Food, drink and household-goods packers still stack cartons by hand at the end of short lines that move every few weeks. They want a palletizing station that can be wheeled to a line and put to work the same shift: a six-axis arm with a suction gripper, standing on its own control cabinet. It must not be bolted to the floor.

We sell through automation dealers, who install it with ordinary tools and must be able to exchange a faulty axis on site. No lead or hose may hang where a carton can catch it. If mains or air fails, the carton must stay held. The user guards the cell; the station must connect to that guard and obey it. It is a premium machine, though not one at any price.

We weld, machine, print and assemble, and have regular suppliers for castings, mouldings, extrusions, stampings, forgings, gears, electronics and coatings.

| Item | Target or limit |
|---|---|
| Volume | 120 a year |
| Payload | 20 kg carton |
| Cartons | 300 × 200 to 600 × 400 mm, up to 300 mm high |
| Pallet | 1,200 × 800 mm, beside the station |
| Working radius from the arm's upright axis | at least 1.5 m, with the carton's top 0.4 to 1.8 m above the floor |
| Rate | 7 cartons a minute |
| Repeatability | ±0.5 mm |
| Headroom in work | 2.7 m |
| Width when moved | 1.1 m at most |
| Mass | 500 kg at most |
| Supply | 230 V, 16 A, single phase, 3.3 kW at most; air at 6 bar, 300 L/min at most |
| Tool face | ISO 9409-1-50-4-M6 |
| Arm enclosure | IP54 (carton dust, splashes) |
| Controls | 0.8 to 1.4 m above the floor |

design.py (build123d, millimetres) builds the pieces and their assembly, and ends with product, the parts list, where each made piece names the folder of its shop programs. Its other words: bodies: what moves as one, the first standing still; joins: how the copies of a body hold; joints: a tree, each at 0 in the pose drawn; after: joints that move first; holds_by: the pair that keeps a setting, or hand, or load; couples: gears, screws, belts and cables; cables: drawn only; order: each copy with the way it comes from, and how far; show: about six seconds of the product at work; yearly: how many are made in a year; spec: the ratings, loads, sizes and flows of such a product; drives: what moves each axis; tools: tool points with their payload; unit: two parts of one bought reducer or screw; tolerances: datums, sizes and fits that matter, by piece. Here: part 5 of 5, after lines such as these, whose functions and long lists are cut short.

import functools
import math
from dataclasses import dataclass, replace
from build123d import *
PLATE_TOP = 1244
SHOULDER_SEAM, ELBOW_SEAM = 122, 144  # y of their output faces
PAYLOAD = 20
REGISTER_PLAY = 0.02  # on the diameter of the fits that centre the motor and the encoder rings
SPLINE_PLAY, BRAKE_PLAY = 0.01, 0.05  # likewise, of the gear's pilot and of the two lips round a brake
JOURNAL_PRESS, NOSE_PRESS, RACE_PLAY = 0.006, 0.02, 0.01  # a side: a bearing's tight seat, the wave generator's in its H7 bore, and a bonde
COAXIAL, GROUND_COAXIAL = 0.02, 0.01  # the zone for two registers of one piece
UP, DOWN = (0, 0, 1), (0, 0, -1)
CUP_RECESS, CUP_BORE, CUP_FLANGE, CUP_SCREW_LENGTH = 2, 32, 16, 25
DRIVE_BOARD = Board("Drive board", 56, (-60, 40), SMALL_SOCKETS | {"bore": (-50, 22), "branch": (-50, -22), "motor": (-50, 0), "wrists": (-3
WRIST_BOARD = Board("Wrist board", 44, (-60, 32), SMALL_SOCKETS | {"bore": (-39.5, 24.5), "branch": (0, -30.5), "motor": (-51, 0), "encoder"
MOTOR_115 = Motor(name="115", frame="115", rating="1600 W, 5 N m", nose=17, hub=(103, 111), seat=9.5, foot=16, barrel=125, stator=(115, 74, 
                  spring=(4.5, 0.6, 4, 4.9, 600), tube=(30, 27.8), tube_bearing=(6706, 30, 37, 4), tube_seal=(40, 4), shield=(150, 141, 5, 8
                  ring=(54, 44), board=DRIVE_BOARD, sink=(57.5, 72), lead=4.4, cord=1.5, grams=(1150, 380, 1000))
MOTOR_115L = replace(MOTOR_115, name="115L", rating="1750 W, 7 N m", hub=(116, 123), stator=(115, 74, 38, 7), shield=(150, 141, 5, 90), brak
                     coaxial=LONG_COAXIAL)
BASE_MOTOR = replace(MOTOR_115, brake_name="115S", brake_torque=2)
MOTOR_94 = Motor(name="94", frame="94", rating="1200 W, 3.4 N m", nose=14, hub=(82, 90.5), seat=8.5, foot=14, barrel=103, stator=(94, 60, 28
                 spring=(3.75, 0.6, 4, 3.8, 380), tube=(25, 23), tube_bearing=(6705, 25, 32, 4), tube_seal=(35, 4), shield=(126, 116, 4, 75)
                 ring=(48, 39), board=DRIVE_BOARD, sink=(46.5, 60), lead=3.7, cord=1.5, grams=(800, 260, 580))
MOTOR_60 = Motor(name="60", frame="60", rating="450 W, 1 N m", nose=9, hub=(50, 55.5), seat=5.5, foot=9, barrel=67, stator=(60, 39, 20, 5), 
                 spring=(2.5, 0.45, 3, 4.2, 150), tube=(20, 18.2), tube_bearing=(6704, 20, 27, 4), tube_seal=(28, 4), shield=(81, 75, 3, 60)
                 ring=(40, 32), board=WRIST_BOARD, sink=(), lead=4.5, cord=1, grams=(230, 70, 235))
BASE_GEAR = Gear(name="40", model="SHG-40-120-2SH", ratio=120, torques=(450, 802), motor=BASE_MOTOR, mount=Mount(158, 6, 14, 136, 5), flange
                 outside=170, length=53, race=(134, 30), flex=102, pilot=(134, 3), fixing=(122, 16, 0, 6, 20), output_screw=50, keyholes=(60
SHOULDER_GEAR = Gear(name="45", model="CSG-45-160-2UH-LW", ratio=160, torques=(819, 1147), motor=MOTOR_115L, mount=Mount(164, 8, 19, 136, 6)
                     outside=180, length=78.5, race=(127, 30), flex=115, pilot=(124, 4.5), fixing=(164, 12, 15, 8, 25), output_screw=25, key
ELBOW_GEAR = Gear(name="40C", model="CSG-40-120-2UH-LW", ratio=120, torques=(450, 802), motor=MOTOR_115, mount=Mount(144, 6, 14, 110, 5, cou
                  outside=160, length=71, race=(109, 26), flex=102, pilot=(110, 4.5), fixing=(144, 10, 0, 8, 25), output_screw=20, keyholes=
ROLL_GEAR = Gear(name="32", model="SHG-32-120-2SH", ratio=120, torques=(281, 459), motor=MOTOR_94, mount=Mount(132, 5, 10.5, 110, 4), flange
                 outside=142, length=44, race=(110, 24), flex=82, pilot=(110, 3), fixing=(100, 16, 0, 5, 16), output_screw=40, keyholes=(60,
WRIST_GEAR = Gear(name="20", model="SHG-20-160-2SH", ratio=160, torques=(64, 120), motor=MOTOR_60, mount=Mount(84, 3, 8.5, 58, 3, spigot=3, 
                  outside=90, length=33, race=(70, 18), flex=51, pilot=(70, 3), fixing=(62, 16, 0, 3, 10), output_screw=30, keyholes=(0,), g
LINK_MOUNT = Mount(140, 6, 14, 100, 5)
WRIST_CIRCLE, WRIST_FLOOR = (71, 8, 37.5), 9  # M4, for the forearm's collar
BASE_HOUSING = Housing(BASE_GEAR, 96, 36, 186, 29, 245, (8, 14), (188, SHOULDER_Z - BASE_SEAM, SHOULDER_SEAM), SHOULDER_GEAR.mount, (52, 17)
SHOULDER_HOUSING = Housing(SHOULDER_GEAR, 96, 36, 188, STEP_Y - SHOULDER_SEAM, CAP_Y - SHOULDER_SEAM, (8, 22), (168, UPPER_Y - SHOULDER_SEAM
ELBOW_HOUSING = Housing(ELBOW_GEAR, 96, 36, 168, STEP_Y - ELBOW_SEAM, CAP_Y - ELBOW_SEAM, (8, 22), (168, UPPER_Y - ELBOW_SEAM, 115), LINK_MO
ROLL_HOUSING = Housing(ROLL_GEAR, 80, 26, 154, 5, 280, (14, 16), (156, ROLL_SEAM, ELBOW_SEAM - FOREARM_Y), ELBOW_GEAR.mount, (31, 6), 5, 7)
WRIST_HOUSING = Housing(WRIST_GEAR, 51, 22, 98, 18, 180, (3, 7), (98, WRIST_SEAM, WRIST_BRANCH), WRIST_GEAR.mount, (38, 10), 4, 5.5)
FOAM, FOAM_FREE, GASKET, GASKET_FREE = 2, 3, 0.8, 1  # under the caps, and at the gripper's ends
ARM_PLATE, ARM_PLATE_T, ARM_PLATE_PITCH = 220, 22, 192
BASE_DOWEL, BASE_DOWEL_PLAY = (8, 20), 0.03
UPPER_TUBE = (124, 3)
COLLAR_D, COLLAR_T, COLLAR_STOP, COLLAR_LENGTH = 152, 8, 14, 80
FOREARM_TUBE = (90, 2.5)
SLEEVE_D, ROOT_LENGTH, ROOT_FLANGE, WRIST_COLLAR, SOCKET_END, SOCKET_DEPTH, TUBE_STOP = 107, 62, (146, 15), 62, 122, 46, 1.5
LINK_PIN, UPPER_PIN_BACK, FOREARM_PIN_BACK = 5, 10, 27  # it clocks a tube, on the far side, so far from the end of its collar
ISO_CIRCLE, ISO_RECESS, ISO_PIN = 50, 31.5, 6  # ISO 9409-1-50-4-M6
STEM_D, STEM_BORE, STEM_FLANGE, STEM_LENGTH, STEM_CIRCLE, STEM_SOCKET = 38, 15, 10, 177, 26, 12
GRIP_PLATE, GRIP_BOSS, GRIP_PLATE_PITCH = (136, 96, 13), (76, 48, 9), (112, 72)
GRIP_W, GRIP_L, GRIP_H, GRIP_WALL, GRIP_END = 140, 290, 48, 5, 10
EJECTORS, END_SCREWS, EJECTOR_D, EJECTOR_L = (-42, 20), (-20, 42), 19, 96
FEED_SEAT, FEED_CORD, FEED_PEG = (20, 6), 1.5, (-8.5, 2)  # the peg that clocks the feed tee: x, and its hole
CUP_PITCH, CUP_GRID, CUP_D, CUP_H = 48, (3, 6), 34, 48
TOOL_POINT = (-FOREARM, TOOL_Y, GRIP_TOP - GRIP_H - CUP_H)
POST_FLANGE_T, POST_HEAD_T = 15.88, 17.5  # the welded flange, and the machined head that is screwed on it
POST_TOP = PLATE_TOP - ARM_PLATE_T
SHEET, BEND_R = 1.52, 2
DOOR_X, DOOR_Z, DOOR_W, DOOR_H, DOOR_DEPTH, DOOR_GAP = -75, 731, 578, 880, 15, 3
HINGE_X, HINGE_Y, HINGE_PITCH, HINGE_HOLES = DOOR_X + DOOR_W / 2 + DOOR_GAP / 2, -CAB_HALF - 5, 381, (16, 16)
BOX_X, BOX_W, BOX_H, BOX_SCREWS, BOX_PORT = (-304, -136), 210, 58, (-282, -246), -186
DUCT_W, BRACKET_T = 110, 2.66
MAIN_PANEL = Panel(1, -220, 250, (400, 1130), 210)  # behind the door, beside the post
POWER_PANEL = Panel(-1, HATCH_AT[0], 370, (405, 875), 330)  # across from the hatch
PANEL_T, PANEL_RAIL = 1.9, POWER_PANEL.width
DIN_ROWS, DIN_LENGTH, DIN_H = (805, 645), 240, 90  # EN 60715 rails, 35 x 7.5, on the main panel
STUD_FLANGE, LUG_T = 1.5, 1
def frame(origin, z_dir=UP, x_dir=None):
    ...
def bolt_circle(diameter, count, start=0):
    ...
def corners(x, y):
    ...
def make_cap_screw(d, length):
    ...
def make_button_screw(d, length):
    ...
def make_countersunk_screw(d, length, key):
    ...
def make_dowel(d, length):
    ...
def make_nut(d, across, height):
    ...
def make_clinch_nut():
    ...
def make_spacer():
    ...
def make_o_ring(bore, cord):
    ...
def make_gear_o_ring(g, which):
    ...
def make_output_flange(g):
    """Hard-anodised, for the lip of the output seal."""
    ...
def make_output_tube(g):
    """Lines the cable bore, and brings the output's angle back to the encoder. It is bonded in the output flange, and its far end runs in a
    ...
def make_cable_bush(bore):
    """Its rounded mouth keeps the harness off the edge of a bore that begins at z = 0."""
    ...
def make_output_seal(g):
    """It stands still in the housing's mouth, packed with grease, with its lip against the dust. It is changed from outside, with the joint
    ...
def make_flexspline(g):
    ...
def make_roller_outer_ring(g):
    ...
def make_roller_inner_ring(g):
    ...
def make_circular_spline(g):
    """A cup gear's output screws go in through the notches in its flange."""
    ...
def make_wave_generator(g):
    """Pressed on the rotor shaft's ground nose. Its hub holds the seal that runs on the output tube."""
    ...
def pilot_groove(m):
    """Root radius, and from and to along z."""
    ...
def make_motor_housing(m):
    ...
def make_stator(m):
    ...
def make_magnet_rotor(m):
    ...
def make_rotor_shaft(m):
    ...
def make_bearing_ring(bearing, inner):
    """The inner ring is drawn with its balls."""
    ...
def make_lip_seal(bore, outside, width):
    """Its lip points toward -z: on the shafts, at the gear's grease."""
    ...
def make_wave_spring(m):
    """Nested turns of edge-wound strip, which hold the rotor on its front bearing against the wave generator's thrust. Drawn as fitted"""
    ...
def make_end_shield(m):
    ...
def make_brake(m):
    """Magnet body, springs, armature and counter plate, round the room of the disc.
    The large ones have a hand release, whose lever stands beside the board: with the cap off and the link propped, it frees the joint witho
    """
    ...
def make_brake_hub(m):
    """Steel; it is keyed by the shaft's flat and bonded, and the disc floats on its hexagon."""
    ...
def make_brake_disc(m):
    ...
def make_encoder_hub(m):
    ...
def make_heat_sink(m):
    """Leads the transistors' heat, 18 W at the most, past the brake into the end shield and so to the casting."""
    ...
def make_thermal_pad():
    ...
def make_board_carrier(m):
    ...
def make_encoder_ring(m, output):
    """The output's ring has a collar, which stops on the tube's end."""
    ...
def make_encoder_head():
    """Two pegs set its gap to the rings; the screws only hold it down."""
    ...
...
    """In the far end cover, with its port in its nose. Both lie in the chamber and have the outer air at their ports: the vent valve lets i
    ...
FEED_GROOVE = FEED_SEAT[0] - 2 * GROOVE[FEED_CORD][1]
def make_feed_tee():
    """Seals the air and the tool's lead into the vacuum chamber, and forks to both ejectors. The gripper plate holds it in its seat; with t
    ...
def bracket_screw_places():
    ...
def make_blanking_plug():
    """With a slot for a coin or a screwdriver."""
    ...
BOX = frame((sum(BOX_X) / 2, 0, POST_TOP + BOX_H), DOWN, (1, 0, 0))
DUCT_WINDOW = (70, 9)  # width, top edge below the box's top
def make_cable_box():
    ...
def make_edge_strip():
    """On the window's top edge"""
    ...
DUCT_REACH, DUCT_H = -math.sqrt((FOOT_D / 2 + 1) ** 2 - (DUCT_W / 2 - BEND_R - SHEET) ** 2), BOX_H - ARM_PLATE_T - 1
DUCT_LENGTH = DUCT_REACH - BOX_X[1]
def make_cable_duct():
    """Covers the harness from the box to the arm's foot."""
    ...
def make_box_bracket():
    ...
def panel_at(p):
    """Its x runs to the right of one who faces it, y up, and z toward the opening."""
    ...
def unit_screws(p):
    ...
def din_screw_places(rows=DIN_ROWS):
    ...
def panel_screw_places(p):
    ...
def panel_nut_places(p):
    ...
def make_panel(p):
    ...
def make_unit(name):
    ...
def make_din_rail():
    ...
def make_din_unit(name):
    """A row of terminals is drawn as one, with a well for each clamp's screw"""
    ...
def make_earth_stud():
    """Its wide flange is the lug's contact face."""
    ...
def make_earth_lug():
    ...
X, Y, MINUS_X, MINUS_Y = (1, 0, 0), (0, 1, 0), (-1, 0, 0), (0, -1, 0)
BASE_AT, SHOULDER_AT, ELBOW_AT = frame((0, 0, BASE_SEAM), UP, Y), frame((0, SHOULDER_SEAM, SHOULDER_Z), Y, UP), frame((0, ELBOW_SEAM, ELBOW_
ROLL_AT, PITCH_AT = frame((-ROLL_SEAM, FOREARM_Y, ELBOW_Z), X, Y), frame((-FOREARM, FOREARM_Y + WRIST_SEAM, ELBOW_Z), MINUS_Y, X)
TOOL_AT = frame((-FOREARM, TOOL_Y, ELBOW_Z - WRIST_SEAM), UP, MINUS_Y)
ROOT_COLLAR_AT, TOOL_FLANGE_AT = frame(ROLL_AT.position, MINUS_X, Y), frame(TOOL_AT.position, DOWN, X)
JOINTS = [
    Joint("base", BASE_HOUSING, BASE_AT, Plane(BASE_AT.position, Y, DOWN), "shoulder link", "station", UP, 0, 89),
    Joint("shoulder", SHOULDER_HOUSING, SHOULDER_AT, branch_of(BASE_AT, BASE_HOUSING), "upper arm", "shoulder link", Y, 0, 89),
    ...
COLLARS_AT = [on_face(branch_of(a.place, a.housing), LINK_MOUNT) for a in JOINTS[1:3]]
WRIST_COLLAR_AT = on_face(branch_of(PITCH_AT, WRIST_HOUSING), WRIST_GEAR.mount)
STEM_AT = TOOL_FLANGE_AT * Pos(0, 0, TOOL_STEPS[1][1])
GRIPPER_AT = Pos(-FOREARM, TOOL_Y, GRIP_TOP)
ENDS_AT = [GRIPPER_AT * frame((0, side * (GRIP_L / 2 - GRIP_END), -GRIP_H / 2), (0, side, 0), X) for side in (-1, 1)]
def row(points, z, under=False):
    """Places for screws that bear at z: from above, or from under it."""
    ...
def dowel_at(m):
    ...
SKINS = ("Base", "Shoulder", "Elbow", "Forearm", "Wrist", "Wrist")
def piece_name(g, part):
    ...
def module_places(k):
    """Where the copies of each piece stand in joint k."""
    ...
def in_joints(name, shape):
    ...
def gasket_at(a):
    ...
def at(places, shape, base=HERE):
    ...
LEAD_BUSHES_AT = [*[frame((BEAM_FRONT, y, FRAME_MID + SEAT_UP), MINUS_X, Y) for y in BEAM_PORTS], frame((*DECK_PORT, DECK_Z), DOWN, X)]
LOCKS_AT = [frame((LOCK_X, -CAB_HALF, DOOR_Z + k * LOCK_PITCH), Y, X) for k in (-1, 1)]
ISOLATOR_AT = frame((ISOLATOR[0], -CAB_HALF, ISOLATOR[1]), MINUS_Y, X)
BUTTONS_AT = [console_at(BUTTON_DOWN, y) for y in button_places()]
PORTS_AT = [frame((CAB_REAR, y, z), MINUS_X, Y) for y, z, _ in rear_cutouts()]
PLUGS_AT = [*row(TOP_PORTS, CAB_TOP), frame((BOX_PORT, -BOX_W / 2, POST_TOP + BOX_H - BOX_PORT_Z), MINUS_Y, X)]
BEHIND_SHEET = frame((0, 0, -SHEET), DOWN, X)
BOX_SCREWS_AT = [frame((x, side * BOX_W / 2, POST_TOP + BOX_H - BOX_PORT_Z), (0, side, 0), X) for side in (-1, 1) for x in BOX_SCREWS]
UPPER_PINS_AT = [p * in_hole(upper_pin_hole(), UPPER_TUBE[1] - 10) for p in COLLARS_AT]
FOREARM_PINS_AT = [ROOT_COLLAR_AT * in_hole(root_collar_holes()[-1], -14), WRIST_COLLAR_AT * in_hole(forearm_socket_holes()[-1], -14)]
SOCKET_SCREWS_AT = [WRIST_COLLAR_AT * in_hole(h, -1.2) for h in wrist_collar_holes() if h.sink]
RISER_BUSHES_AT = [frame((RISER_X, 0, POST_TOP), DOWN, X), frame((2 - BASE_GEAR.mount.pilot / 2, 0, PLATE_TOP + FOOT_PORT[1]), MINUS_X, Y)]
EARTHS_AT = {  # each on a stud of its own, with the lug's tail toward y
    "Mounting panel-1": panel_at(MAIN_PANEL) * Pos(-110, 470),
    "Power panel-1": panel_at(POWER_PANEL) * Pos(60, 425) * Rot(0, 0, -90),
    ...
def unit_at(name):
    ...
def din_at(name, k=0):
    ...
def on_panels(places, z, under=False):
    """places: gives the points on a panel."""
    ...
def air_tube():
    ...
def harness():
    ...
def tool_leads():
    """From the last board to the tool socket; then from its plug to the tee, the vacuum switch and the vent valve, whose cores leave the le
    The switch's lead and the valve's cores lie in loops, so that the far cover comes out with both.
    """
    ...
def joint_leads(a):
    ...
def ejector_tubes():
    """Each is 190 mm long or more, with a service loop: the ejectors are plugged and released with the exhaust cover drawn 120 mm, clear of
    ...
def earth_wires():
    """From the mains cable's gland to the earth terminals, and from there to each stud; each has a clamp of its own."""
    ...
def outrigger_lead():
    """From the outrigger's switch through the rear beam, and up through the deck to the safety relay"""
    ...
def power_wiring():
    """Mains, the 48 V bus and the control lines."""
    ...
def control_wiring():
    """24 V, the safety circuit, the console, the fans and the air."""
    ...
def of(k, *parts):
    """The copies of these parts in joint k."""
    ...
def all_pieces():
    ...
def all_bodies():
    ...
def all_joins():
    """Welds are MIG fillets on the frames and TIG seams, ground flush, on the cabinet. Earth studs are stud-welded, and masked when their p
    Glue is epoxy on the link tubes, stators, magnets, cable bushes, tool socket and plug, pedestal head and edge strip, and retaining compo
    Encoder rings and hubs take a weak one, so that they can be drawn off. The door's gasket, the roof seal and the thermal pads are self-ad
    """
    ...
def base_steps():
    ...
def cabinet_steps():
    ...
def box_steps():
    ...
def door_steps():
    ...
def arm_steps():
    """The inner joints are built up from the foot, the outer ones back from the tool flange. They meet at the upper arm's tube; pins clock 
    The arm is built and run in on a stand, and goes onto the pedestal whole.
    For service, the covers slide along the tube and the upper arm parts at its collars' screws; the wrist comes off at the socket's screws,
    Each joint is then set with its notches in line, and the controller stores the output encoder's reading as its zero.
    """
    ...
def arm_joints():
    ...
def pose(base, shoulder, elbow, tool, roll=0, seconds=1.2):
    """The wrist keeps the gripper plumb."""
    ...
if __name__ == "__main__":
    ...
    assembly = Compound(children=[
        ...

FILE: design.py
        *at(PLUGS_AT, make_blanking_plug()),  # Blanking plug
        *at([p * BEHIND_SHEET for p in BUTTONS_AT + PORTS_AT + PLUGS_AT], make_nut(22, 27, 4)),  # Panel nut
        BOX * make_cable_box(),  # Cable box-1
        frame((BOX_X[1] + DUCT_LENGTH / 2, 0, PLATE_TOP + DUCT_H + 0.5), DOWN, X) * make_cable_duct(),  # Cable duct-1
        Pos(BOX_X[1] - SHEET, 0, POST_TOP + BOX_H - DUCT_WINDOW[1]) * make_edge_strip(),  # Edge strip-1
        Pos(sum(BOX_SCREWS) / 2, 0, POST_TOP) * make_box_bracket(),  # Box bracket-1
        *at(row(bracket_screw_places(), POST_TOP + BRACKET_T), make_cap_screw(6, 12)),  # Bracket screw
        *at([p * BEHIND_SHEET * Pos(0, 0, BRACKET_T) for p in BOX_SCREWS_AT], make_clinch_nut()),  # Box nut
        *at(BOX_SCREWS_AT, make_button_screw(4, 8)),  # Box screw
        panel_at(MAIN_PANEL) * make_panel(MAIN_PANEL),  # Mounting panel-1
        panel_at(POWER_PANEL) * make_panel(POWER_PANEL),  # Power panel-1
        *at(on_panels(panel_screw_places, 0), make_cap_screw(5, 8)),  # Panel screw
        *at(on_panels(panel_nut_places, -PANEL_T, True), make_clinch_nut()),  # Unit nut
        unit_at("Controller") * make_unit("Controller"),  # Controller-1
        unit_at("Power supply") * make_unit("Power supply"),  # Power supply-1
        unit_at("Brake chopper") * make_unit("Brake chopper"),  # Brake chopper-1
        unit_at("Bus buffer") * make_unit("Bus buffer"),  # Bus buffer-1
        unit_at("DC breaker") * make_unit("DC breaker"),  # DC breaker-1
        unit_at("Control breaker") * make_unit("Control breaker"),  # Control breaker-1
        unit_at("Mains filter") * make_unit("Mains filter"),  # Mains filter-1
        unit_at("Air regulator") * make_unit("Air regulator"),  # Air regulator-1
        unit_at("Air valve") * make_unit("Air valve"),  # Air valve-1
        *at([Pos(0, z) for z in DIN_ROWS], make_din_rail(), panel_at(MAIN_PANEL)),  # DIN rail
        din_at("Breaker") * make_din_unit("Breaker"),  # Breaker-1
        din_at("Control supply") * make_din_unit("Control supply"),  # Control supply-1
        din_at("Control buffer") * make_din_unit("Control buffer"),  # Control buffer-1
        din_at("Safety relay") * make_din_unit("Safety relay"),  # Safety relay-1
        *at([din_at("Contactor", k) for k in (0, 1)], make_din_unit("Contactor")),  # Contactor
        din_at("Terminal block") * make_din_unit("Terminal block"),  # Terminal block-1
        din_at("Signal terminals") * make_din_unit("Signal terminals"),  # Signal terminals-1
        din_at("Earth terminals") * make_din_unit("Earth terminals"),  # Earth terminals-1
        *at(EARTHS_AT.values(), make_earth_stud()),  # Earth stud
        *at([p * Pos(0, 0, STUD_FLANGE) for p in EARTHS_AT.values()], make_earth_lug()),  # Earth lug
        *at([p * Pos(0, 0, STUD_FLANGE + LUG_T) for p in EARTHS_AT.values()], make_nut(6, 10, 5)),  # Earth nut
        *at(on_panels(unit_screws, 3), make_button_screw(4, 8)),  # Unit screw
        *at(row(din_screw_places(), 1), make_button_screw(4, 6), panel_at(MAIN_PANEL)),  # DIN rail screw
        Pos(0, 0, POST_TOP) * make_arm_plate(),  # Arm plate-1
        *at(row(PLATE_DOWELS, POST_TOP - BASE_DOWEL[1] / 2), make_dowel(*BASE_DOWEL)),  # Arm plate dowel
        Pos(*FOOT_DOWEL, PLATE_TOP - BASE_DOWEL[1] / 2) * make_dowel(*BASE_DOWEL),  # Arm foot dowel-1
        *at(row(corners(ARM_PLATE_PITCH, ARM_PLATE_PITCH), POST_TOP - POST_HEAD_T - POST_FLANGE_T, True), make_cap_screw(10, 45)),  # Arm plate screw
        Pos(0, 0, PLATE_TOP) * make_foot(),  # Arm foot-1
        *at(row(foot_screw_places(), POST_TOP + 11, True), make_cap_screw(10, 30)),  # Arm foot screw
        BASE_AT * make_housing(BASE_HOUSING),  # Base housing-1
        SHOULDER_AT * make_housing(SHOULDER_HOUSING),  # Shoulder housing-1
        ELBOW_AT * make_housing(ELBOW_HOUSING),  # Elbow housing-1
        ROLL_AT * make_housing(ROLL_HOUSING),  # Forearm housing-1
        *at([PITCH_AT, TOOL_AT], make_housing(WRIST_HOUSING)),  # Wrist housing
        BASE_AT * make_cap(BASE_HOUSING),  # Base cap-1
        *at([SHOULDER_AT, ELBOW_AT * Pos(0, 0, SHOULDER_SEAM - ELBOW_SEAM)], make_cap(SHOULDER_HOUSING)),  # Upper arm cap
        ROLL_AT * make_cap(ROLL_HOUSING),  # Forearm cap-1
        *at([PITCH_AT, TOOL_AT], make_cap(WRIST_HOUSING)),  # Wrist cap
        gasket_at(JOINTS[0]) * make_cap_gasket(BASE_HOUSING),  # Base gasket-1
        *at([gasket_at(a) for a in JOINTS[1:3]], make_cap_gasket(SHOULDER_HOUSING)),  # Upper arm gasket
        gasket_at(JOINTS[3]) * make_cap_gasket(ROLL_HOUSING),  # Forearm gasket-1
        *at([gasket_at(a) for a in JOINTS[4:]], make_cap_gasket(WRIST_HOUSING)),  # Wrist gasket
        *in_joints("Output flange 40", make_output_flange(BASE_GEAR)),  # Output flange 40
        *in_joints("Output tube 40", make_output_tube(BASE_GEAR)),  # Output tube 40
        *in_joints("Output seal 40", make_output_seal(BASE_GEAR)),  # Output seal 40
        *in_joints("Flange O-ring 40", make_gear_o_ring(BASE_GEAR, 0)),  # Flange O-ring 40
        *in_joints("Spline O-ring 40", make_gear_o_ring(BASE_GEAR, 1)),  # Spline O-ring 40
        *in_joints("Output dowel 40", make_dowel(BASE_GEAR.mount.dowel, 4 * BASE_GEAR.mount.dowel)),  # Output dowel 40
        *in_joints("Flexspline 40", make_flexspline(BASE_GEAR)),  # Flexspline 40
        *in_joints("Roller bearing outer ring 40", make_roller_outer_ring(BASE_GEAR)),  # Roller bearing outer ring 40
        *in_joints("Roller bearing inner ring 40", make_roller_inner_ring(BASE_GEAR)),  # Roller bearing inner ring 40
        *in_joints("Circular spline 40", make_circular_spline(BASE_GEAR)),  # Circular spline 40
        *in_joints("Wave generator 40", make_wave_generator(BASE_GEAR)),  # Wave generator 40
        *in_joints("Output screw 40", make_cap_screw(BASE_GEAR.mount.screw, BASE_GEAR.output_screw)),  # Output screw 40
        *in_joints("Spline screw 40", make_cap_screw(*BASE_GEAR.fixing[3:])),  # Spline screw 40
        *in_joints("Flange screw 40", make_cap_screw(3, BASE_GEAR.keeper)),  # Flange screw 40
        *in_joints("Output flange 45", make_output_flange(SHOULDER_GEAR)),  # Output flange 45
        *in_joints("Output tube 45", make_output_tube(SHOULDER_GEAR)),  # Output tube 45
        *in_joints("Output seal 45", make_output_seal(SHOULDER_GEAR)),  # Output seal 45
        *in_joints("Flange O-ring 45", make_gear_o_ring(SHOULDER_GEAR, 0)),  # Flange O-ring 45
        *in_joints("Spline O-ring 45", make_gear_o_ring(SHOULDER_GEAR, 1)),  # Spline O-ring 45
        *in_joints("Output dowel 45", make_dowel(SHOULDER_GEAR.mount.dowel, 4 * SHOULDER_GEAR.mount.dowel)),  # Output dowel 45
        *in_joints("Flexspline 45", make_flexspline(SHOULDER_GEAR)),  # Flexspline 45
        *in_joints("Roller bearing outer ring 45", make_roller_outer_ring(SHOULDER_GEAR)),  # Roller bearing outer ring 45
        *in_joints("Roller bearing inner ring 45", make_roller_inner_ring(SHOULDER_GEAR)),  # Roller bearing inner ring 45
        *in_joints("Circular spline 45", make_circular_spline(SHOULDER_GEAR)),  # Circular spline 45
        *in_joints("Wave generator 45", make_wave_generator(SHOULDER_GEAR)),  # Wave generator 45
        *in_joints("Output screw 45", make_cap_screw(SHOULDER_GEAR.mount.screw, SHOULDER_GEAR.output_screw)),  # Output screw 45
        *in_joints("Spline screw 45", make_cap_screw(*SHOULDER_GEAR.fixing[3:])),  # Spline screw 45
        *in_joints("Flange screw 45", make_cap_screw(SHOULDER_GEAR.cup[2], CUP_SCREW_LENGTH)),  # Flange screw 45
        *in_joints("Output flange 40C", make_output_flange(ELBOW_GEAR)),  # Output flange 40C
        *in_joints("Output tube 40C", make_output_tube(ELBOW_GEAR)),  # Output tube 40C
        *in_joints("Output seal 40C", make_output_seal(ELBOW_GEAR)),  # Output seal 40C
        *in_joints("Flange O-ring 40C", make_gear_o_ring(ELBOW_GEAR, 0)),  # Flange O-ring 40C
        *in_joints("Spline O-ring 40C", make_gear_o_ring(ELBOW_GEAR, 1)),  # Spline O-ring 40C
        *in_joints("Output dowel 40C", make_dowel(ELBOW_GEAR.mount.dowel, 4 * ELBOW_GEAR.mount.dowel)),  # Output dowel 40C
        *in_joints("Flexspline 40C", make_flexspline(ELBOW_GEAR)),  # Flexspline 40C
        *in_joints("Roller bearing outer ring 40C", make_roller_outer_ring(ELBOW_GEAR)),  # Roller bearing outer ring 40C
        *in_joints("Roller bearing inner ring 40C", make_roller_inner_ring(ELBOW_GEAR)),  # Roller bearing inner ring 40C
        *in_joints("Circular spline 40C", make_circular_spline(ELBOW_GEAR)),  # Circular spline 40C
        *in_joints("Wave generator 40C", make_wave_generator(ELBOW_GEAR)),  # Wave generator 40C
        *in_joints("Output screw 40C", make_cap_screw(ELBOW_GEAR.mount.screw, ELBOW_GEAR.output_screw)),  # Output screw 40C
        *in_joints("Spline screw 40C", make_cap_screw(*ELBOW_GEAR.fixing[3:])),  # Spline screw 40C
        *in_joints("Flange screw 40C", make_cap_screw(ELBOW_GEAR.cup[2], CUP_SCREW_LENGTH)),  # Flange screw 40C
        *in_joints("Output flange 32", make_output_flange(ROLL_GEAR)),  # Output flange 32

        *in_joints("Output tube 32", make_output_tube(ROLL_GEAR)),  # Output tube 32
        *in_joints("Output seal 32", make_output_seal(ROLL_GEAR)),  # Output seal 32
        *in_joints("Flange O-ring 32", make_gear_o_ring(ROLL_GEAR, 0)),  # Flange O-ring 32
        *in_joints("Spline O-ring 32", make_gear_o_ring(ROLL_GEAR, 1)),  # Spline O-ring 32
        *in_joints("Output dowel 32", make_dowel(ROLL_GEAR.mount.dowel, 4 * ROLL_GEAR.mount.dowel)),  # Output dowel 32
        *in_joints("Flexspline 32", make_flexspline(ROLL_GEAR)),  # Flexspline 32
        *in_joints("Roller bearing outer ring 32", make_roller_outer_ring(ROLL_GEAR)),  # Roller bearing outer ring 32
        *in_joints("Roller bearing inner ring 32", make_roller_inner_ring(ROLL_GEAR)),  # Roller bearing inner ring 32
        *in_joints("Circular spline 32", make_circular_spline(ROLL_GEAR)),  # Circular spline 32
        *in_joints("Wave generator 32", make_wave_generator(ROLL_GEAR)),  # Wave generator 32
        *in_joints("Output screw 32", make_cap_screw(ROLL_GEAR.mount.screw, ROLL_GEAR.output_screw)),  # Output screw 32
        *in_joints("Spline screw 32", make_cap_screw(*ROLL_GEAR.fixing[3:])),  # Spline screw 32
        *in_joints("Flange screw 32", make_cap_screw(3, ROLL_GEAR.keeper)),  # Flange screw 32
        *in_joints("Output flange 20", make_output_flange(WRIST_GEAR)),  # Output flange 20
        *in_joints("Output tube 20", make_output_tube(WRIST_GEAR)),  # Output tube 20
        *in_joints("Output seal 20", make_output_seal(WRIST_GEAR)),  # Output seal 20
        *in_joints("Flange O-ring 20", make_gear_o_ring(WRIST_GEAR, 0)),  # Flange O-ring 20
        *in_joints("Spline O-ring 20", make_gear_o_ring(WRIST_GEAR, 1)),  # Spline O-ring 20
        *in_joints("Output dowel 20", make_dowel(WRIST_GEAR.mount.dowel, 4 * WRIST_GEAR.mount.dowel)),  # Output dowel 20
        *in_joints("Flexspline 20", make_flexspline(WRIST_GEAR)),  # Flexspline 20
        *in_joints("Roller bearing outer ring 20", make_roller_outer_ring(WRIST_GEAR)),  # Roller bearing outer ring 20
        *in_joints("Roller bearing inner ring 20", make_roller_inner_ring(WRIST_GEAR)),  # Roller bearing inner ring 20
        *in_joints("Circular spline 20", make_circular_spline(WRIST_GEAR)),  # Circular spline 20
        *in_joints("Wave generator 20", make_wave_generator(WRIST_GEAR)),  # Wave generator 20
        *in_joints("Output screw 20", make_cap_screw(WRIST_GEAR.mount.screw, WRIST_GEAR.output_screw)),  # Output screw 20
        *in_joints("Spline screw 20", make_cap_screw(*WRIST_GEAR.fixing[3:])),  # Spline screw 20
        *in_joints("Flange screw 20", make_cap_screw(3, WRIST_GEAR.keeper)),  # Flange screw 20
        *in_joints("Motor housing 115", make_motor_housing(MOTOR_115)),  # Motor housing 115
        *in_joints("Motor O-ring 115", make_o_ring(2 * pilot_groove(MOTOR_115)[0], MOTOR_115.cord)),  # Motor O-ring 115
        *in_joints("Stator 115", make_stator(MOTOR_115)),  # Stator 115
        *in_joints("Rotor shaft 115", make_rotor_shaft(MOTOR_115)),  # Rotor shaft 115
        *in_joints("Magnet rotor 115", make_magnet_rotor(MOTOR_115)),  # Magnet rotor 115
        *in_joints("Tie screw 115", make_cap_screw(*MOTOR_115.shield[2:])),  # Tie screw 115
        *in_joints("Shaft seal 115", make_lip_seal(MOTOR_115.bearing[1], *MOTOR_115.seal)),  # Shaft seal 115
        *in_joints("Tube seal 115", make_lip_seal(MOTOR_115.tube[0], *MOTOR_115.tube_seal)),  # Tube seal 115
        *in_joints("Bearing inner ring 115", make_bearing_ring(MOTOR_115.bearing, True)),  # Bearing inner ring 115
        *in_joints("Bearing outer ring 115", make_bearing_ring(MOTOR_115.bearing, False)),  # Bearing outer ring 115
        *in_joints("Tube bearing inner ring 115", make_bearing_ring(MOTOR_115.tube_bearing, True)),  # Tube bearing inner ring 115
        *in_joints("Tube bearing outer ring 115", make_bearing_ring(MOTOR_115.tube_bearing, False)),  # Tube bearing outer ring 115
        *in_joints("Wave spring 115", make_wave_spring(MOTOR_115)),  # Wave spring 115
        *in_joints("End shield 115", make_end_shield(MOTOR_115)),  # End shield 115
        *in_joints("Brake 115", make_brake(MOTOR_115)),  # Brake 115
        *in_joints("Brake hub 115", make_brake_hub(MOTOR_115)),  # Brake hub 115
        *in_joints("Brake disc 115", make_brake_disc(MOTOR_115)),  # Brake disc 115
        *in_joints("Brake 115S", make_brake(BASE_MOTOR)),  # Brake 115S
        *in_joints("Brake hub 115S", make_brake_hub(BASE_MOTOR)),  # Brake hub 115S
        *in_joints("Brake disc 115S", make_brake_disc(BASE_MOTOR)),  # Brake disc 115S
        *in_joints("Board carrier 115", make_board_carrier(MOTOR_115)),  # Board carrier 115
        *in_joints("Brake screw 115", make_cap_screw(*MOTOR_115.brake[3:])),  # Brake screw 115
        *in_joints("Encoder hub 115", make_encoder_hub(MOTOR_115)),  # Encoder hub 115
        *in_joints("Heat sink 115", make_heat_sink(MOTOR_115)),  # Heat sink 115
        *in_joints("Motor encoder ring 115", make_encoder_ring(MOTOR_115, False)),  # Motor encoder ring 115
        *in_joints("Output encoder ring 115", make_encoder_ring(MOTOR_115, True)),  # Output encoder ring 115
        *in_joints("Cable bush 115", make_cable_bush(MOTOR_115.tube[1])),  # Cable bush 115
        *in_joints("Motor housing 115L", make_motor_housing(MOTOR_115L)),  # Motor housing 115L
        *in_joints("Motor O-ring 115L", make_o_ring(2 * pilot_groove(MOTOR_115L)[0], MOTOR_115L.cord)),  # Motor O-ring 115L
        *in_joints("Stator 115L", make_stator(MOTOR_115L)),  # Stator 115L
        *in_joints("Rotor shaft 115L", make_rotor_shaft(MOTOR_115L)),  # Rotor shaft 115L
        *in_joints("Magnet rotor 115L", make_magnet_rotor(MOTOR_115L)),  # Magnet rotor 115L
        *in_joints("Tie screw 115L", make_cap_screw(*MOTOR_115L.shield[2:])),  # Tie screw 115L
        *in_joints("Brake 115L", make_brake(MOTOR_115L)),  # Brake 115L
        *in_joints("Brake hub 115L", make_brake_hub(MOTOR_115L)),  # Brake hub 115L
        *in_joints("Brake disc 115L", make_brake_disc(MOTOR_115L)),  # Brake disc 115L
        *in_joints("Motor housing 94", make_motor_housing(MOTOR_94)),  # Motor housing 94
        *in_joints("Motor O-ring 94", make_o_ring(2 * pilot_groove(MOTOR_94)[0], MOTOR_94.cord)),  # Motor O-ring 94
        *in_joints("Stator 94", make_stator(MOTOR_94)),  # Stator 94
        *in_joints("Rotor shaft 94", make_rotor_shaft(MOTOR_94)),  # Rotor shaft 94
        *in_joints("Magnet rotor 94", make_magnet_rotor(MOTOR_94)),  # Magnet rotor 94
        *in_joints("Tie screw 94", make_cap_screw(*MOTOR_94.shield[2:])),  # Tie screw 94
        *in_joints("Shaft seal 94", make_lip_seal(MOTOR_94.bearing[1], *MOTOR_94.seal)),  # Shaft seal 94
        *in_joints("Tube seal 94", make_lip_seal(MOTOR_94.tube[0], *MOTOR_94.tube_seal)),  # Tube seal 94
        *in_joints("Bearing inner ring 94", make_bearing_ring(MOTOR_94.bearing, True)),  # Bearing inner ring 94
        *in_joints("Bearing outer ring 94", make_bearing_ring(MOTOR_94.bearing, False)),  # Bearing outer ring 94
        *in_joints("Tube bearing inner ring 94", make_bearing_ring(MOTOR_94.tube_bearing, True)),  # Tube bearing inner ring 94
        *in_joints("Tube bearing outer ring 94", make_bearing_ring(MOTOR_94.tube_bearing, False)),  # Tube bearing outer ring 94
        *in_joints("Wave spring 94", make_wave_spring(MOTOR_94)),  # Wave spring 94
        *in_joints("End shield 94", make_end_shield(MOTOR_94)),  # End shield 94
        *in_joints("Brake 94", make_brake(MOTOR_94)),  # Brake 94
        *in_joints("Brake hub 94", make_brake_hub(MOTOR_94)),  # Brake hub 94
        *in_joints("Brake disc 94", make_brake_disc(MOTOR_94)),  # Brake disc 94
        *in_joints("Board carrier 94", make_board_carrier(MOTOR_94)),  # Board carrier 94
        *in_joints("Brake screw 94", make_cap_screw(*MOTOR_94.brake[3:])),  # Brake screw 94
        *in_joints("Encoder hub 94", make_encoder_hub(MOTOR_94)),  # Encoder hub 94
        *in_joints("Heat sink 94", make_heat_sink(MOTOR_94)),  # Heat sink 94
        *in_joints("Motor encoder ring 94", make_encoder_ring(MOTOR_94, False)),  # Motor encoder ring 94
        *in_joints("Output encoder ring 94", make_encoder_ring(MOTOR_94, True)),  # Output encoder ring 94
        *at(module_places(3)["Cable bush 94"] + RISER_BUSHES_AT, make_cable_bush(MOTOR_94.tube[1])),  # Cable bush 94
        *in_joints("Motor housing 60", make_motor_housing(MOTOR_60)),  # Motor housing 60
        *in_joints("Motor O-ring 60", make_o_ring(2 * pilot_groove(MOTOR_60)[0], MOTOR_60.cord)),  # Motor O-ring 60
        *in_joints("Stator 60", make_stator(MOTOR_60)),  # Stator 60
        *in_joints("Rotor shaft 60", make_rotor_shaft(MOTOR_60)),  # Rotor shaft 60
        *in_joints("Magnet rotor 60", make_magnet_rotor(MOTOR_60)),  # Magnet rotor 60
        *in_joints("Tie screw 60", make_cap_screw(*MOTOR_60.shield[2:])),  # Tie screw 60
        *in_joints("Shaft seal 60", make_lip_seal(MOTOR_60.bearing[1], *MOTOR_60.seal)),  # Shaft seal 60
        *in_joints("Tube seal 60", make_lip_seal(MOTOR_60.tube[0], *MOTOR_60.tube_seal)),  # Tube seal 60
        *in_joints("Bearing inner ring 60", make_bearing_ring(MOTOR_60.bearing, True)),  # Bearing inner ring 60
        *in_joints("Bearing outer ring 60", make_bearing_ring(MOTOR_60.bearing, False)),  # Bearing outer ring 60
        *in_joints("Tube bearing inner ring 60", make_bearing_ring(MOTOR_60.tube_bearing, True)),  # Tube bearing inner ring 60
        *in_joints("Tube bearing outer ring 60", make_bearing_ring(MOTOR_60.tube_bearing, False)),  # Tube bearing outer ring 60
        *in_joints("Wave spring 60", make_wave_spring(MOTOR_60)),  # Wave spring 60
        *in_joints("End shield 60", make_end_shield(MOTOR_60)),  # End shield 60
        *in_joints("Brake 60", make_brake(MOTOR_60)),  # Brake 60
        *in_joints("Brake hub 60", make_brake_hub(MOTOR_60)),  # Brake hub 60
        *in_joints("Brake disc 60", make_brake_disc(MOTOR_60)),  # Brake disc 60
        *in_joints("Board carrier 60", make_board_carrier(MOTOR_60)),  # Board carrier 60
        *in_joints("Brake screw 60", make_cap_screw(*MOTOR_60.brake[3:])),  # Brake screw 60
        *in_joints("Encoder hub 60", make_encoder_hub(MOTOR_60)),  # Encoder hub 60
        *in_joints("Motor encoder ring 60", make_encoder_ring(MOTOR_60, False)),  # Motor encoder ring 60
        *in_joints("Output encoder ring 60", make_encoder_ring(MOTOR_60, True)),  # Output encoder ring 60
        *at(module_places(4)["Cable bush 60"] + module_places(5)["Cable bush 60"] + LEAD_BUSHES_AT, make_cable_bush(MOTOR_60.tube[1])),  # Cable bush 60
        *in_joints("Encoder head", make_encoder_head()),  # Encoder head
        *in_joints("Encoder screw", make_cap_screw(3, 6)),  # Encoder screw
        *in_joints("Board spacer", make_spacer()),  # Board spacer
        *in_joints("Sink screw", make_cap_screw(4, 35)),  # Sink screw
        *in_joints("Thermal pad", make_thermal_pad()),  # Thermal pad
        *in_joints("Drive board", make_board(DRIVE_BOARD)),  # Drive board
        *in_joints("Wrist board", make_board(WRIST_BOARD)),  # Wrist board
        *in_joints("Cable plate", make_cable_plate()),  # Cable plate
        *in_joints("Grommet", make_grommet()),  # Grommet
        *in_joints("Cable plate screw", make_cap_screw(3, 6)),  # Cable plate screw
        *in_joints("Cap screw", make_cap_screw(3, 12)),  # Cap screw
        *at(COLLARS_AT, make_upper_collar()),  # Upper arm collar
        *at([p * dowel_at(LINK_MOUNT) for p in COLLARS_AT], make_dowel(5, 20)),  # Collar dowel
        *at([c * p for c in COLLARS_AT for p in row(bolt_circle(LINK_MOUNT.circle, LINK_MOUNT.count), COLLAR_T)], make_cap_screw(6, 20)),  # Collar screw
        *at(COLLARS_AT, make_collar_cover()),  # Collar cover
        COLLARS_AT[0] * Pos(0, 0, COLLAR_STOP) * make_link_tube(UPPER_TUBE, upper_tube_length(), upper_tube_holes()),  # Upper arm tube-1
        *at(UPPER_PINS_AT, make_dowel(LINK_PIN, 10)),  # Upper arm pin
        ROOT_COLLAR_AT * make_root_collar(),  # Root collar-1
        ROOT_COLLAR_AT * Pos(0, 0, ROOT_LENGTH - SOCKET_DEPTH) * make_link_tube(FOREARM_TUBE, forearm_tube_length(), forearm_tube_holes()),  # Forearm tube-1
        WRIST_COLLAR_AT * make_forearm_socket(),  # Forearm socket-1
        *at(FOREARM_PINS_AT, make_dowel(LINK_PIN, 14)),  # Forearm pin
        *at(SOCKET_SCREWS_AT, make_countersunk_screw(5, 16, 3)),  # Socket screw
        WRIST_COLLAR_AT * make_wrist_collar(),  # Wrist collar-1
        WRIST_COLLAR_AT * dowel_at(WRIST_GEAR.mount) * make_dowel(3, 12),  # Wrist collar dowel-1
        *at(row(bolt_circle(*WRIST_CIRCLE), WRIST_FLOOR), make_cap_screw(4, 16), WRIST_COLLAR_AT),  # Wrist collar screw
        TOOL_FLANGE_AT * make_tool_flange(),  # Tool flange-1
        TOOL_FLANGE_AT * make_tool_socket(),  # Tool socket-1
        STEM_AT * Pos(ISO_CIRCLE / 2, 0, -7) * make_dowel(ISO_PIN, 14),  # Tool dowel-1
        STEM_AT * make_stem(),  # Gripper stem-1
        STEM_AT * make_tool_plug(),  # Tool plug-1
        STEM_AT * Pos(STEM_CIRCLE / 2, 0, STEM_LENGTH - 6) * make_dowel(3, 12),  # Stem dowel-1
        *at(row(iso_places(), STEM_FLANGE), make_cap_screw(6, 20), STEM_AT),  # Stem screw
        GRIPPER_AT * make_gripper_plate(),  # Gripper plate-1
        *at(row(bolt_circle(STEM_CIRCLE, 4, 45), 5.5, True), make_cap_screw(5, 16), GRIPPER_AT),  # Stem foot screw
        GRIPPER_AT * make_gripper_body(),  # Gripper body-1
        *at(row(corners(*GRIP_PLATE_PITCH), GRIP_PLATE[2] - 6.5), make_cap_screw(6, 16), GRIPPER_AT),  # Gripper screw
        ENDS_AT[0] * Pos(0, 0, GASKET) * make_end_cover(True),  # Exhaust cover-1
        ENDS_AT[1] * Pos(0, 0, GASKET) * make_end_cover(False),  # End cover-1
        *at([ENDS_AT[0] * Pos(0, 0, (GASKET - GASKET_FREE) / 2), ENDS_AT[1] * frame((0, 0, (GASKET + GASKET_FREE) / 2), DOWN, X)], make_end_gasket()),  # End gasket
        *at([e * p for e in ENDS_AT for p in row([(x, 0) for x in END_SCREWS], GRIP_END - 4.5)], make_cap_screw(4, 16)),  # End cover screw
        *at(row([(x, 0) for x in EJECTORS], GASKET), make_ejector(), ENDS_AT[0]),  # Ejector
        GRIPPER_AT * make_feed_tee(),  # Feed tee-1
        GRIPPER_AT * Pos(0, 0, -FEED_SEAT[1] / 2) * make_o_ring(FEED_GROOVE, FEED_CORD),  # Feed O-ring-1
        ENDS_AT[1] * Pos(EJECTORS[0], 0, GASKET) * make_cover_unit(*VENT_VALVE),  # Vent valve-1
        ENDS_AT[1] * Pos(EJECTORS[1], 0, GASKET) * make_cover_unit(*VACUUM_SWITCH),  # Vacuum switch-1
        GRIPPER_AT * frame(GAUGE_AT, X, Y) * make_vacuum_gauge(),  # Vacuum gauge-1
        *at(row(cup_places(), -GRIP_H), make_cup_fitting(), GRIPPER_AT),  # Cup fitting
        *at(row(cup_places(), -GRIP_H), make_suction_cup(), GRIPPER_AT),  # Suction cup
    ])


def register_tolerances():
    """The registers that centre the wave generator in its gear are gauged on every piece, and a tight one gets a second finishing pass. Each pair of them is cut in one set-up."""
    limits = {}
    for skin, a in zip(SKINS, JOINTS):
        g, m = a.gear, a.motor
        face, seat, hub = [g.pilot[0] / 2 + (2 if g.cup else -1), 0, g.face], [(g.pilot[0] + SPLINE_PLAY) / 2, 0, g.top - 1], [m.hub[0] / 2, 0, g.top + m.seat / 2]
        limits[f"{skin} housing"] = {"general": "ISO 2768-mK", "datums": [face, seat], "features": [{"at": seat, "size": [0, 0.04]}, {"at": hub, "size": [0, 0.04], "position": COAXIAL}]}
        shoulder, pilot, race = [sum(m.hub) / 4, 0, m.seat], [(m.hub[0] - REGISTER_PLAY) / 2, 0, m.seat - 0.7], [m.bearing[2] / 2 - JOURNAL_PRESS, 0, m.floor - 2]
        limits[piece_name(g, "Motor housing")] = {"general": "ISO 2768-mK", "datums": [shoulder, pilot], "features": [{"at": pilot, "size": [-0.025, 0]}, {"at": race, "size": "H6", "position": m.coaxial}]}
        shoulder, journal, nose = [-(m.bearing[1] + m.magnet_seat) / 4, 0, m.floor], [-m.bearing[1] / 2 - JOURNAL_PRESS, 0, m.floor - 2], [-m.shaft_end / 2 - NOSE_PRESS, 0, -m.nose / 2]
        limits[piece_name(g, "Rotor shaft")] = {"general": "ISO 2768-mK", "datums": [shoulder, journal], "features": [{"at": journal, "size": "js5"}, {"at": nose, "size": "js5", "position": GROUND_COAXIAL}]}
    return limits


product = {
    "name": "Six-axis palletizing robot arm on a control cabinet",
    "yearly": 120,
    "pieces": all_pieces(),
    "bodies": all_bodies(),
    "joins": all_joins(),
    "tolerances": register_tolerances(),
    "joints": [
        *arm_joints(),  # no hard stops: the controller ends each range, and keeps the arm off the cabinet and off itself
        *[{"name": f"lock {n}", "type": "hinge", "on": "door", "moves": f"lock {n}", "at": list(p.position), "axis": Y, "range": [0, 90], "holds_by": [f"Lock body-{n}", f"Lock core-{n}"]} for n, p in enumerate(LOCKS_AT, 1)],
        {"name": "door", "type": "hinge", "on": "station", "moves": "door", "at": [HINGE_X, HINGE_Y, DOOR_Z], "axis": UP, "range": [0, 170], "after": {"lock 1": 90, "lock 2": 90}},
        {"name": "isolator", "type": "hinge", "on": "station", "moves": "isolator knob", "at": list(ISOLATOR_AT.position), "axis": Y, "range": [0, 90], "holds_by": ["Isolator plate-1", "Isolator knob-1"]},
    ],
    "couples": [{"follows": f"{a.name} rotor", "drive": a.name, "ratio": a.gear.ratio * (1 if k < 2 else -1), "between": of(k, "Wave generator", "Flexspline"), "unit": True} for k, a in enumerate(JOINTS)],
    # Each gear is the largest that its housing takes, so payload, reach and speed don't come together: the controller keeps to a load diagram.
    # With 20 kg the shoulder holds 820 N m at full stretch with the gripper plumb, which is its lasting torque, and about 580 N m at 1.3 m, over the middle of a pallet.
    # That moment also tilts the base's bearing, and the base's torque tilts the shoulder's; the controller holds them to their running limits of 849 and 686 N m, and so creeps at full stretch.
    # Every stop is ramped by the motors, also when the mains fail, and the brakes close on an arm at rest. Only a fault in a drive stops it by a brake, well inside the bearings' static rating.
    # A case is carried at 5 m/s2 along the gripper and 3 across it, where the cups bear twice its tilting moment. A swing leads with the gripper's length.
    # The wrist pitch works with the gripper plumb, where 5 m/s2 sideways ask 60 N m. Held level with 20 kg it asks 91, which is over its lasting torque and under its peak.
    # The station stands free. On the side without the outrigger its weight holds 2.3 times what arm and payload tip at rest, and the controller halves the speed there.
    "drives": [{"joint": a.name, "by": of(k, "Stator", "Magnet rotor"), "rated": a.gear.torques[0], "peak": a.gear.torques[1], "speed": a.speed, "brake": True} for k, a in enumerate(JOINTS)],
    "tools": [{"on": "Gripper body-1", "at": TOOL_POINT, "payload_kg": PAYLOAD}],
    # Mains, 230 V 16 A: gland, isolator, breaker and filter, then both supplies. Earth goes to the earth terminals, and from there to both panels, shell, door, hatch and pedestal.
    # 24 V 5 A from the control supply, through the control buffer to controller and safety relay. The controller's outputs feed touch screen, buttons, air valve, pressure switch and both fans,
    # and the relay's the contactor coils. These cables hold all the cores of their circuits.
    # 48 V 62 A from the power supply: the bus buffer, a 50 A breaker, two contactors in series and the terminal block with the braking chopper, in 10 mm2; the return is black.
    # That block has two bridged ways for plus and two for minus. The five signal terminals take CAN high and low, ground, and the two control lines.
    # If the mains fail, the control buffer says so, and both buffers carry controller and drives through a ramped stop: 100 W and 1 kW for 1.5 s.
    # The motor bus goes on from board to board as two ETFE cores: 6 mm2 with XT60 plugs as far as the forearm roll, then 2.5 mm2 with XT30 plugs behind that board's 15 A fuse.
    # The axes never give their rated power together: a case takes about 1 kW, and the controller holds the bus to 60 A in peaks and 30 A in the mean.
    # The grey signal lead has five cores: CAN high and low, ground, and two 48 V control lines. These come from the supply through a 2 A breaker and poles of their own on both contactors.
    # One feeds each board's logic and gate drivers, the other its brake. Neither touches the motor bus, so a falling arm that feeds the bus can't keep them up. A switch on the last board ends the CAN bus.
    # Each board feeds its motor by the orange leads (6 mm2 for 54 A on an MR60 plug, 4 mm2 at the forearm roll, 3 x 0.75 mm2 for 9 A on a VH plug in the wrist),
    # its brake by the red one (24 V mean, chopped from 48 V) and its encoder head (5 V, RS-422) by the thin grey one. The last board reads the vacuum switch and works the vent valve (12 V) by the tool lead.
    # The safety relay has three inputs of two channels (yellow): the stop button, and by the guard socket the stop buttons outside the arm's reach and the safeguard, a light curtain, scanner or gate.
    # The safeguard's two channels pass through the outrigger's switch, whose lead is crimped to theirs at the relay: with the outrigger off, the relay doesn't arm.
    # The arm runs only inside that safeguard: with the socket open, the relay doesn't arm. Any input has the controller ramp down, and after 1 s the relay drops both contactors whatever the controller does:
    # the gate drivers lose their supply and the brakes close. Only a reset arms it again, and only if both mirror contacts have closed.
    # The console's reset answers only its own stop button. Safeguard and outside stops are reset from outside, by the guard socket, which also brings in a start button.
    # Air, 6 bar: inlet, regulator, valve, then the blue tube through all six bores. At 250 L/min a good 3 bar reach the two ejectors, which are made for that.
    # At -60 kPa the cups hold about four times the payload. The air valve latches, so a stop doesn't drop the case. If the air fails, the ejectors' flaps shut, and the pressure switch
    # has the controller set the case down. On porous board the trapped vacuum may not last till then: the air receiver that must feed the ejectors is still missing.
    # To let a case go, the air valve shuts and the vent valve opens.
    "cables": [*harness(), air_tube(), *tool_leads(), *ejector_tubes(), *[lead for a in JOINTS for lead in joint_leads(a)], *power_wiring(), *control_wiring(), outrigger_lead(), *earth_wires()],
    "order": [*base_steps(), *cabinet_steps(), *arm_steps(), *box_steps(), *door_steps()],
    "show": [pose(0, -32, -22, -90, seconds=1.3), pose(0, -10, 5, 0, seconds=1.2), pose(100, -15, 0, 0, seconds=2.2), pose(100, -62, -20, 90, seconds=1.6), pose(60, -12, 0, 45, 25), pose(0, 0, 0, 0, seconds=1.1)],
    "spec": {"grams": 390000, "volts": 230, "watts": 3300,
             # The gripper's chamber lies 0.6 bar under the air round it, not over
             "flows": [{"of": "air", "bar": 0.6, "bore": 3.5, "in": list((GRIPPER_AT * Pos(*cup_places()[0], 2 - GRIP_H - CUP_H)).position), "out": list((ENDS_AT[0] * Pos(EJECTORS[0], 0, 6)).position)}]},
}
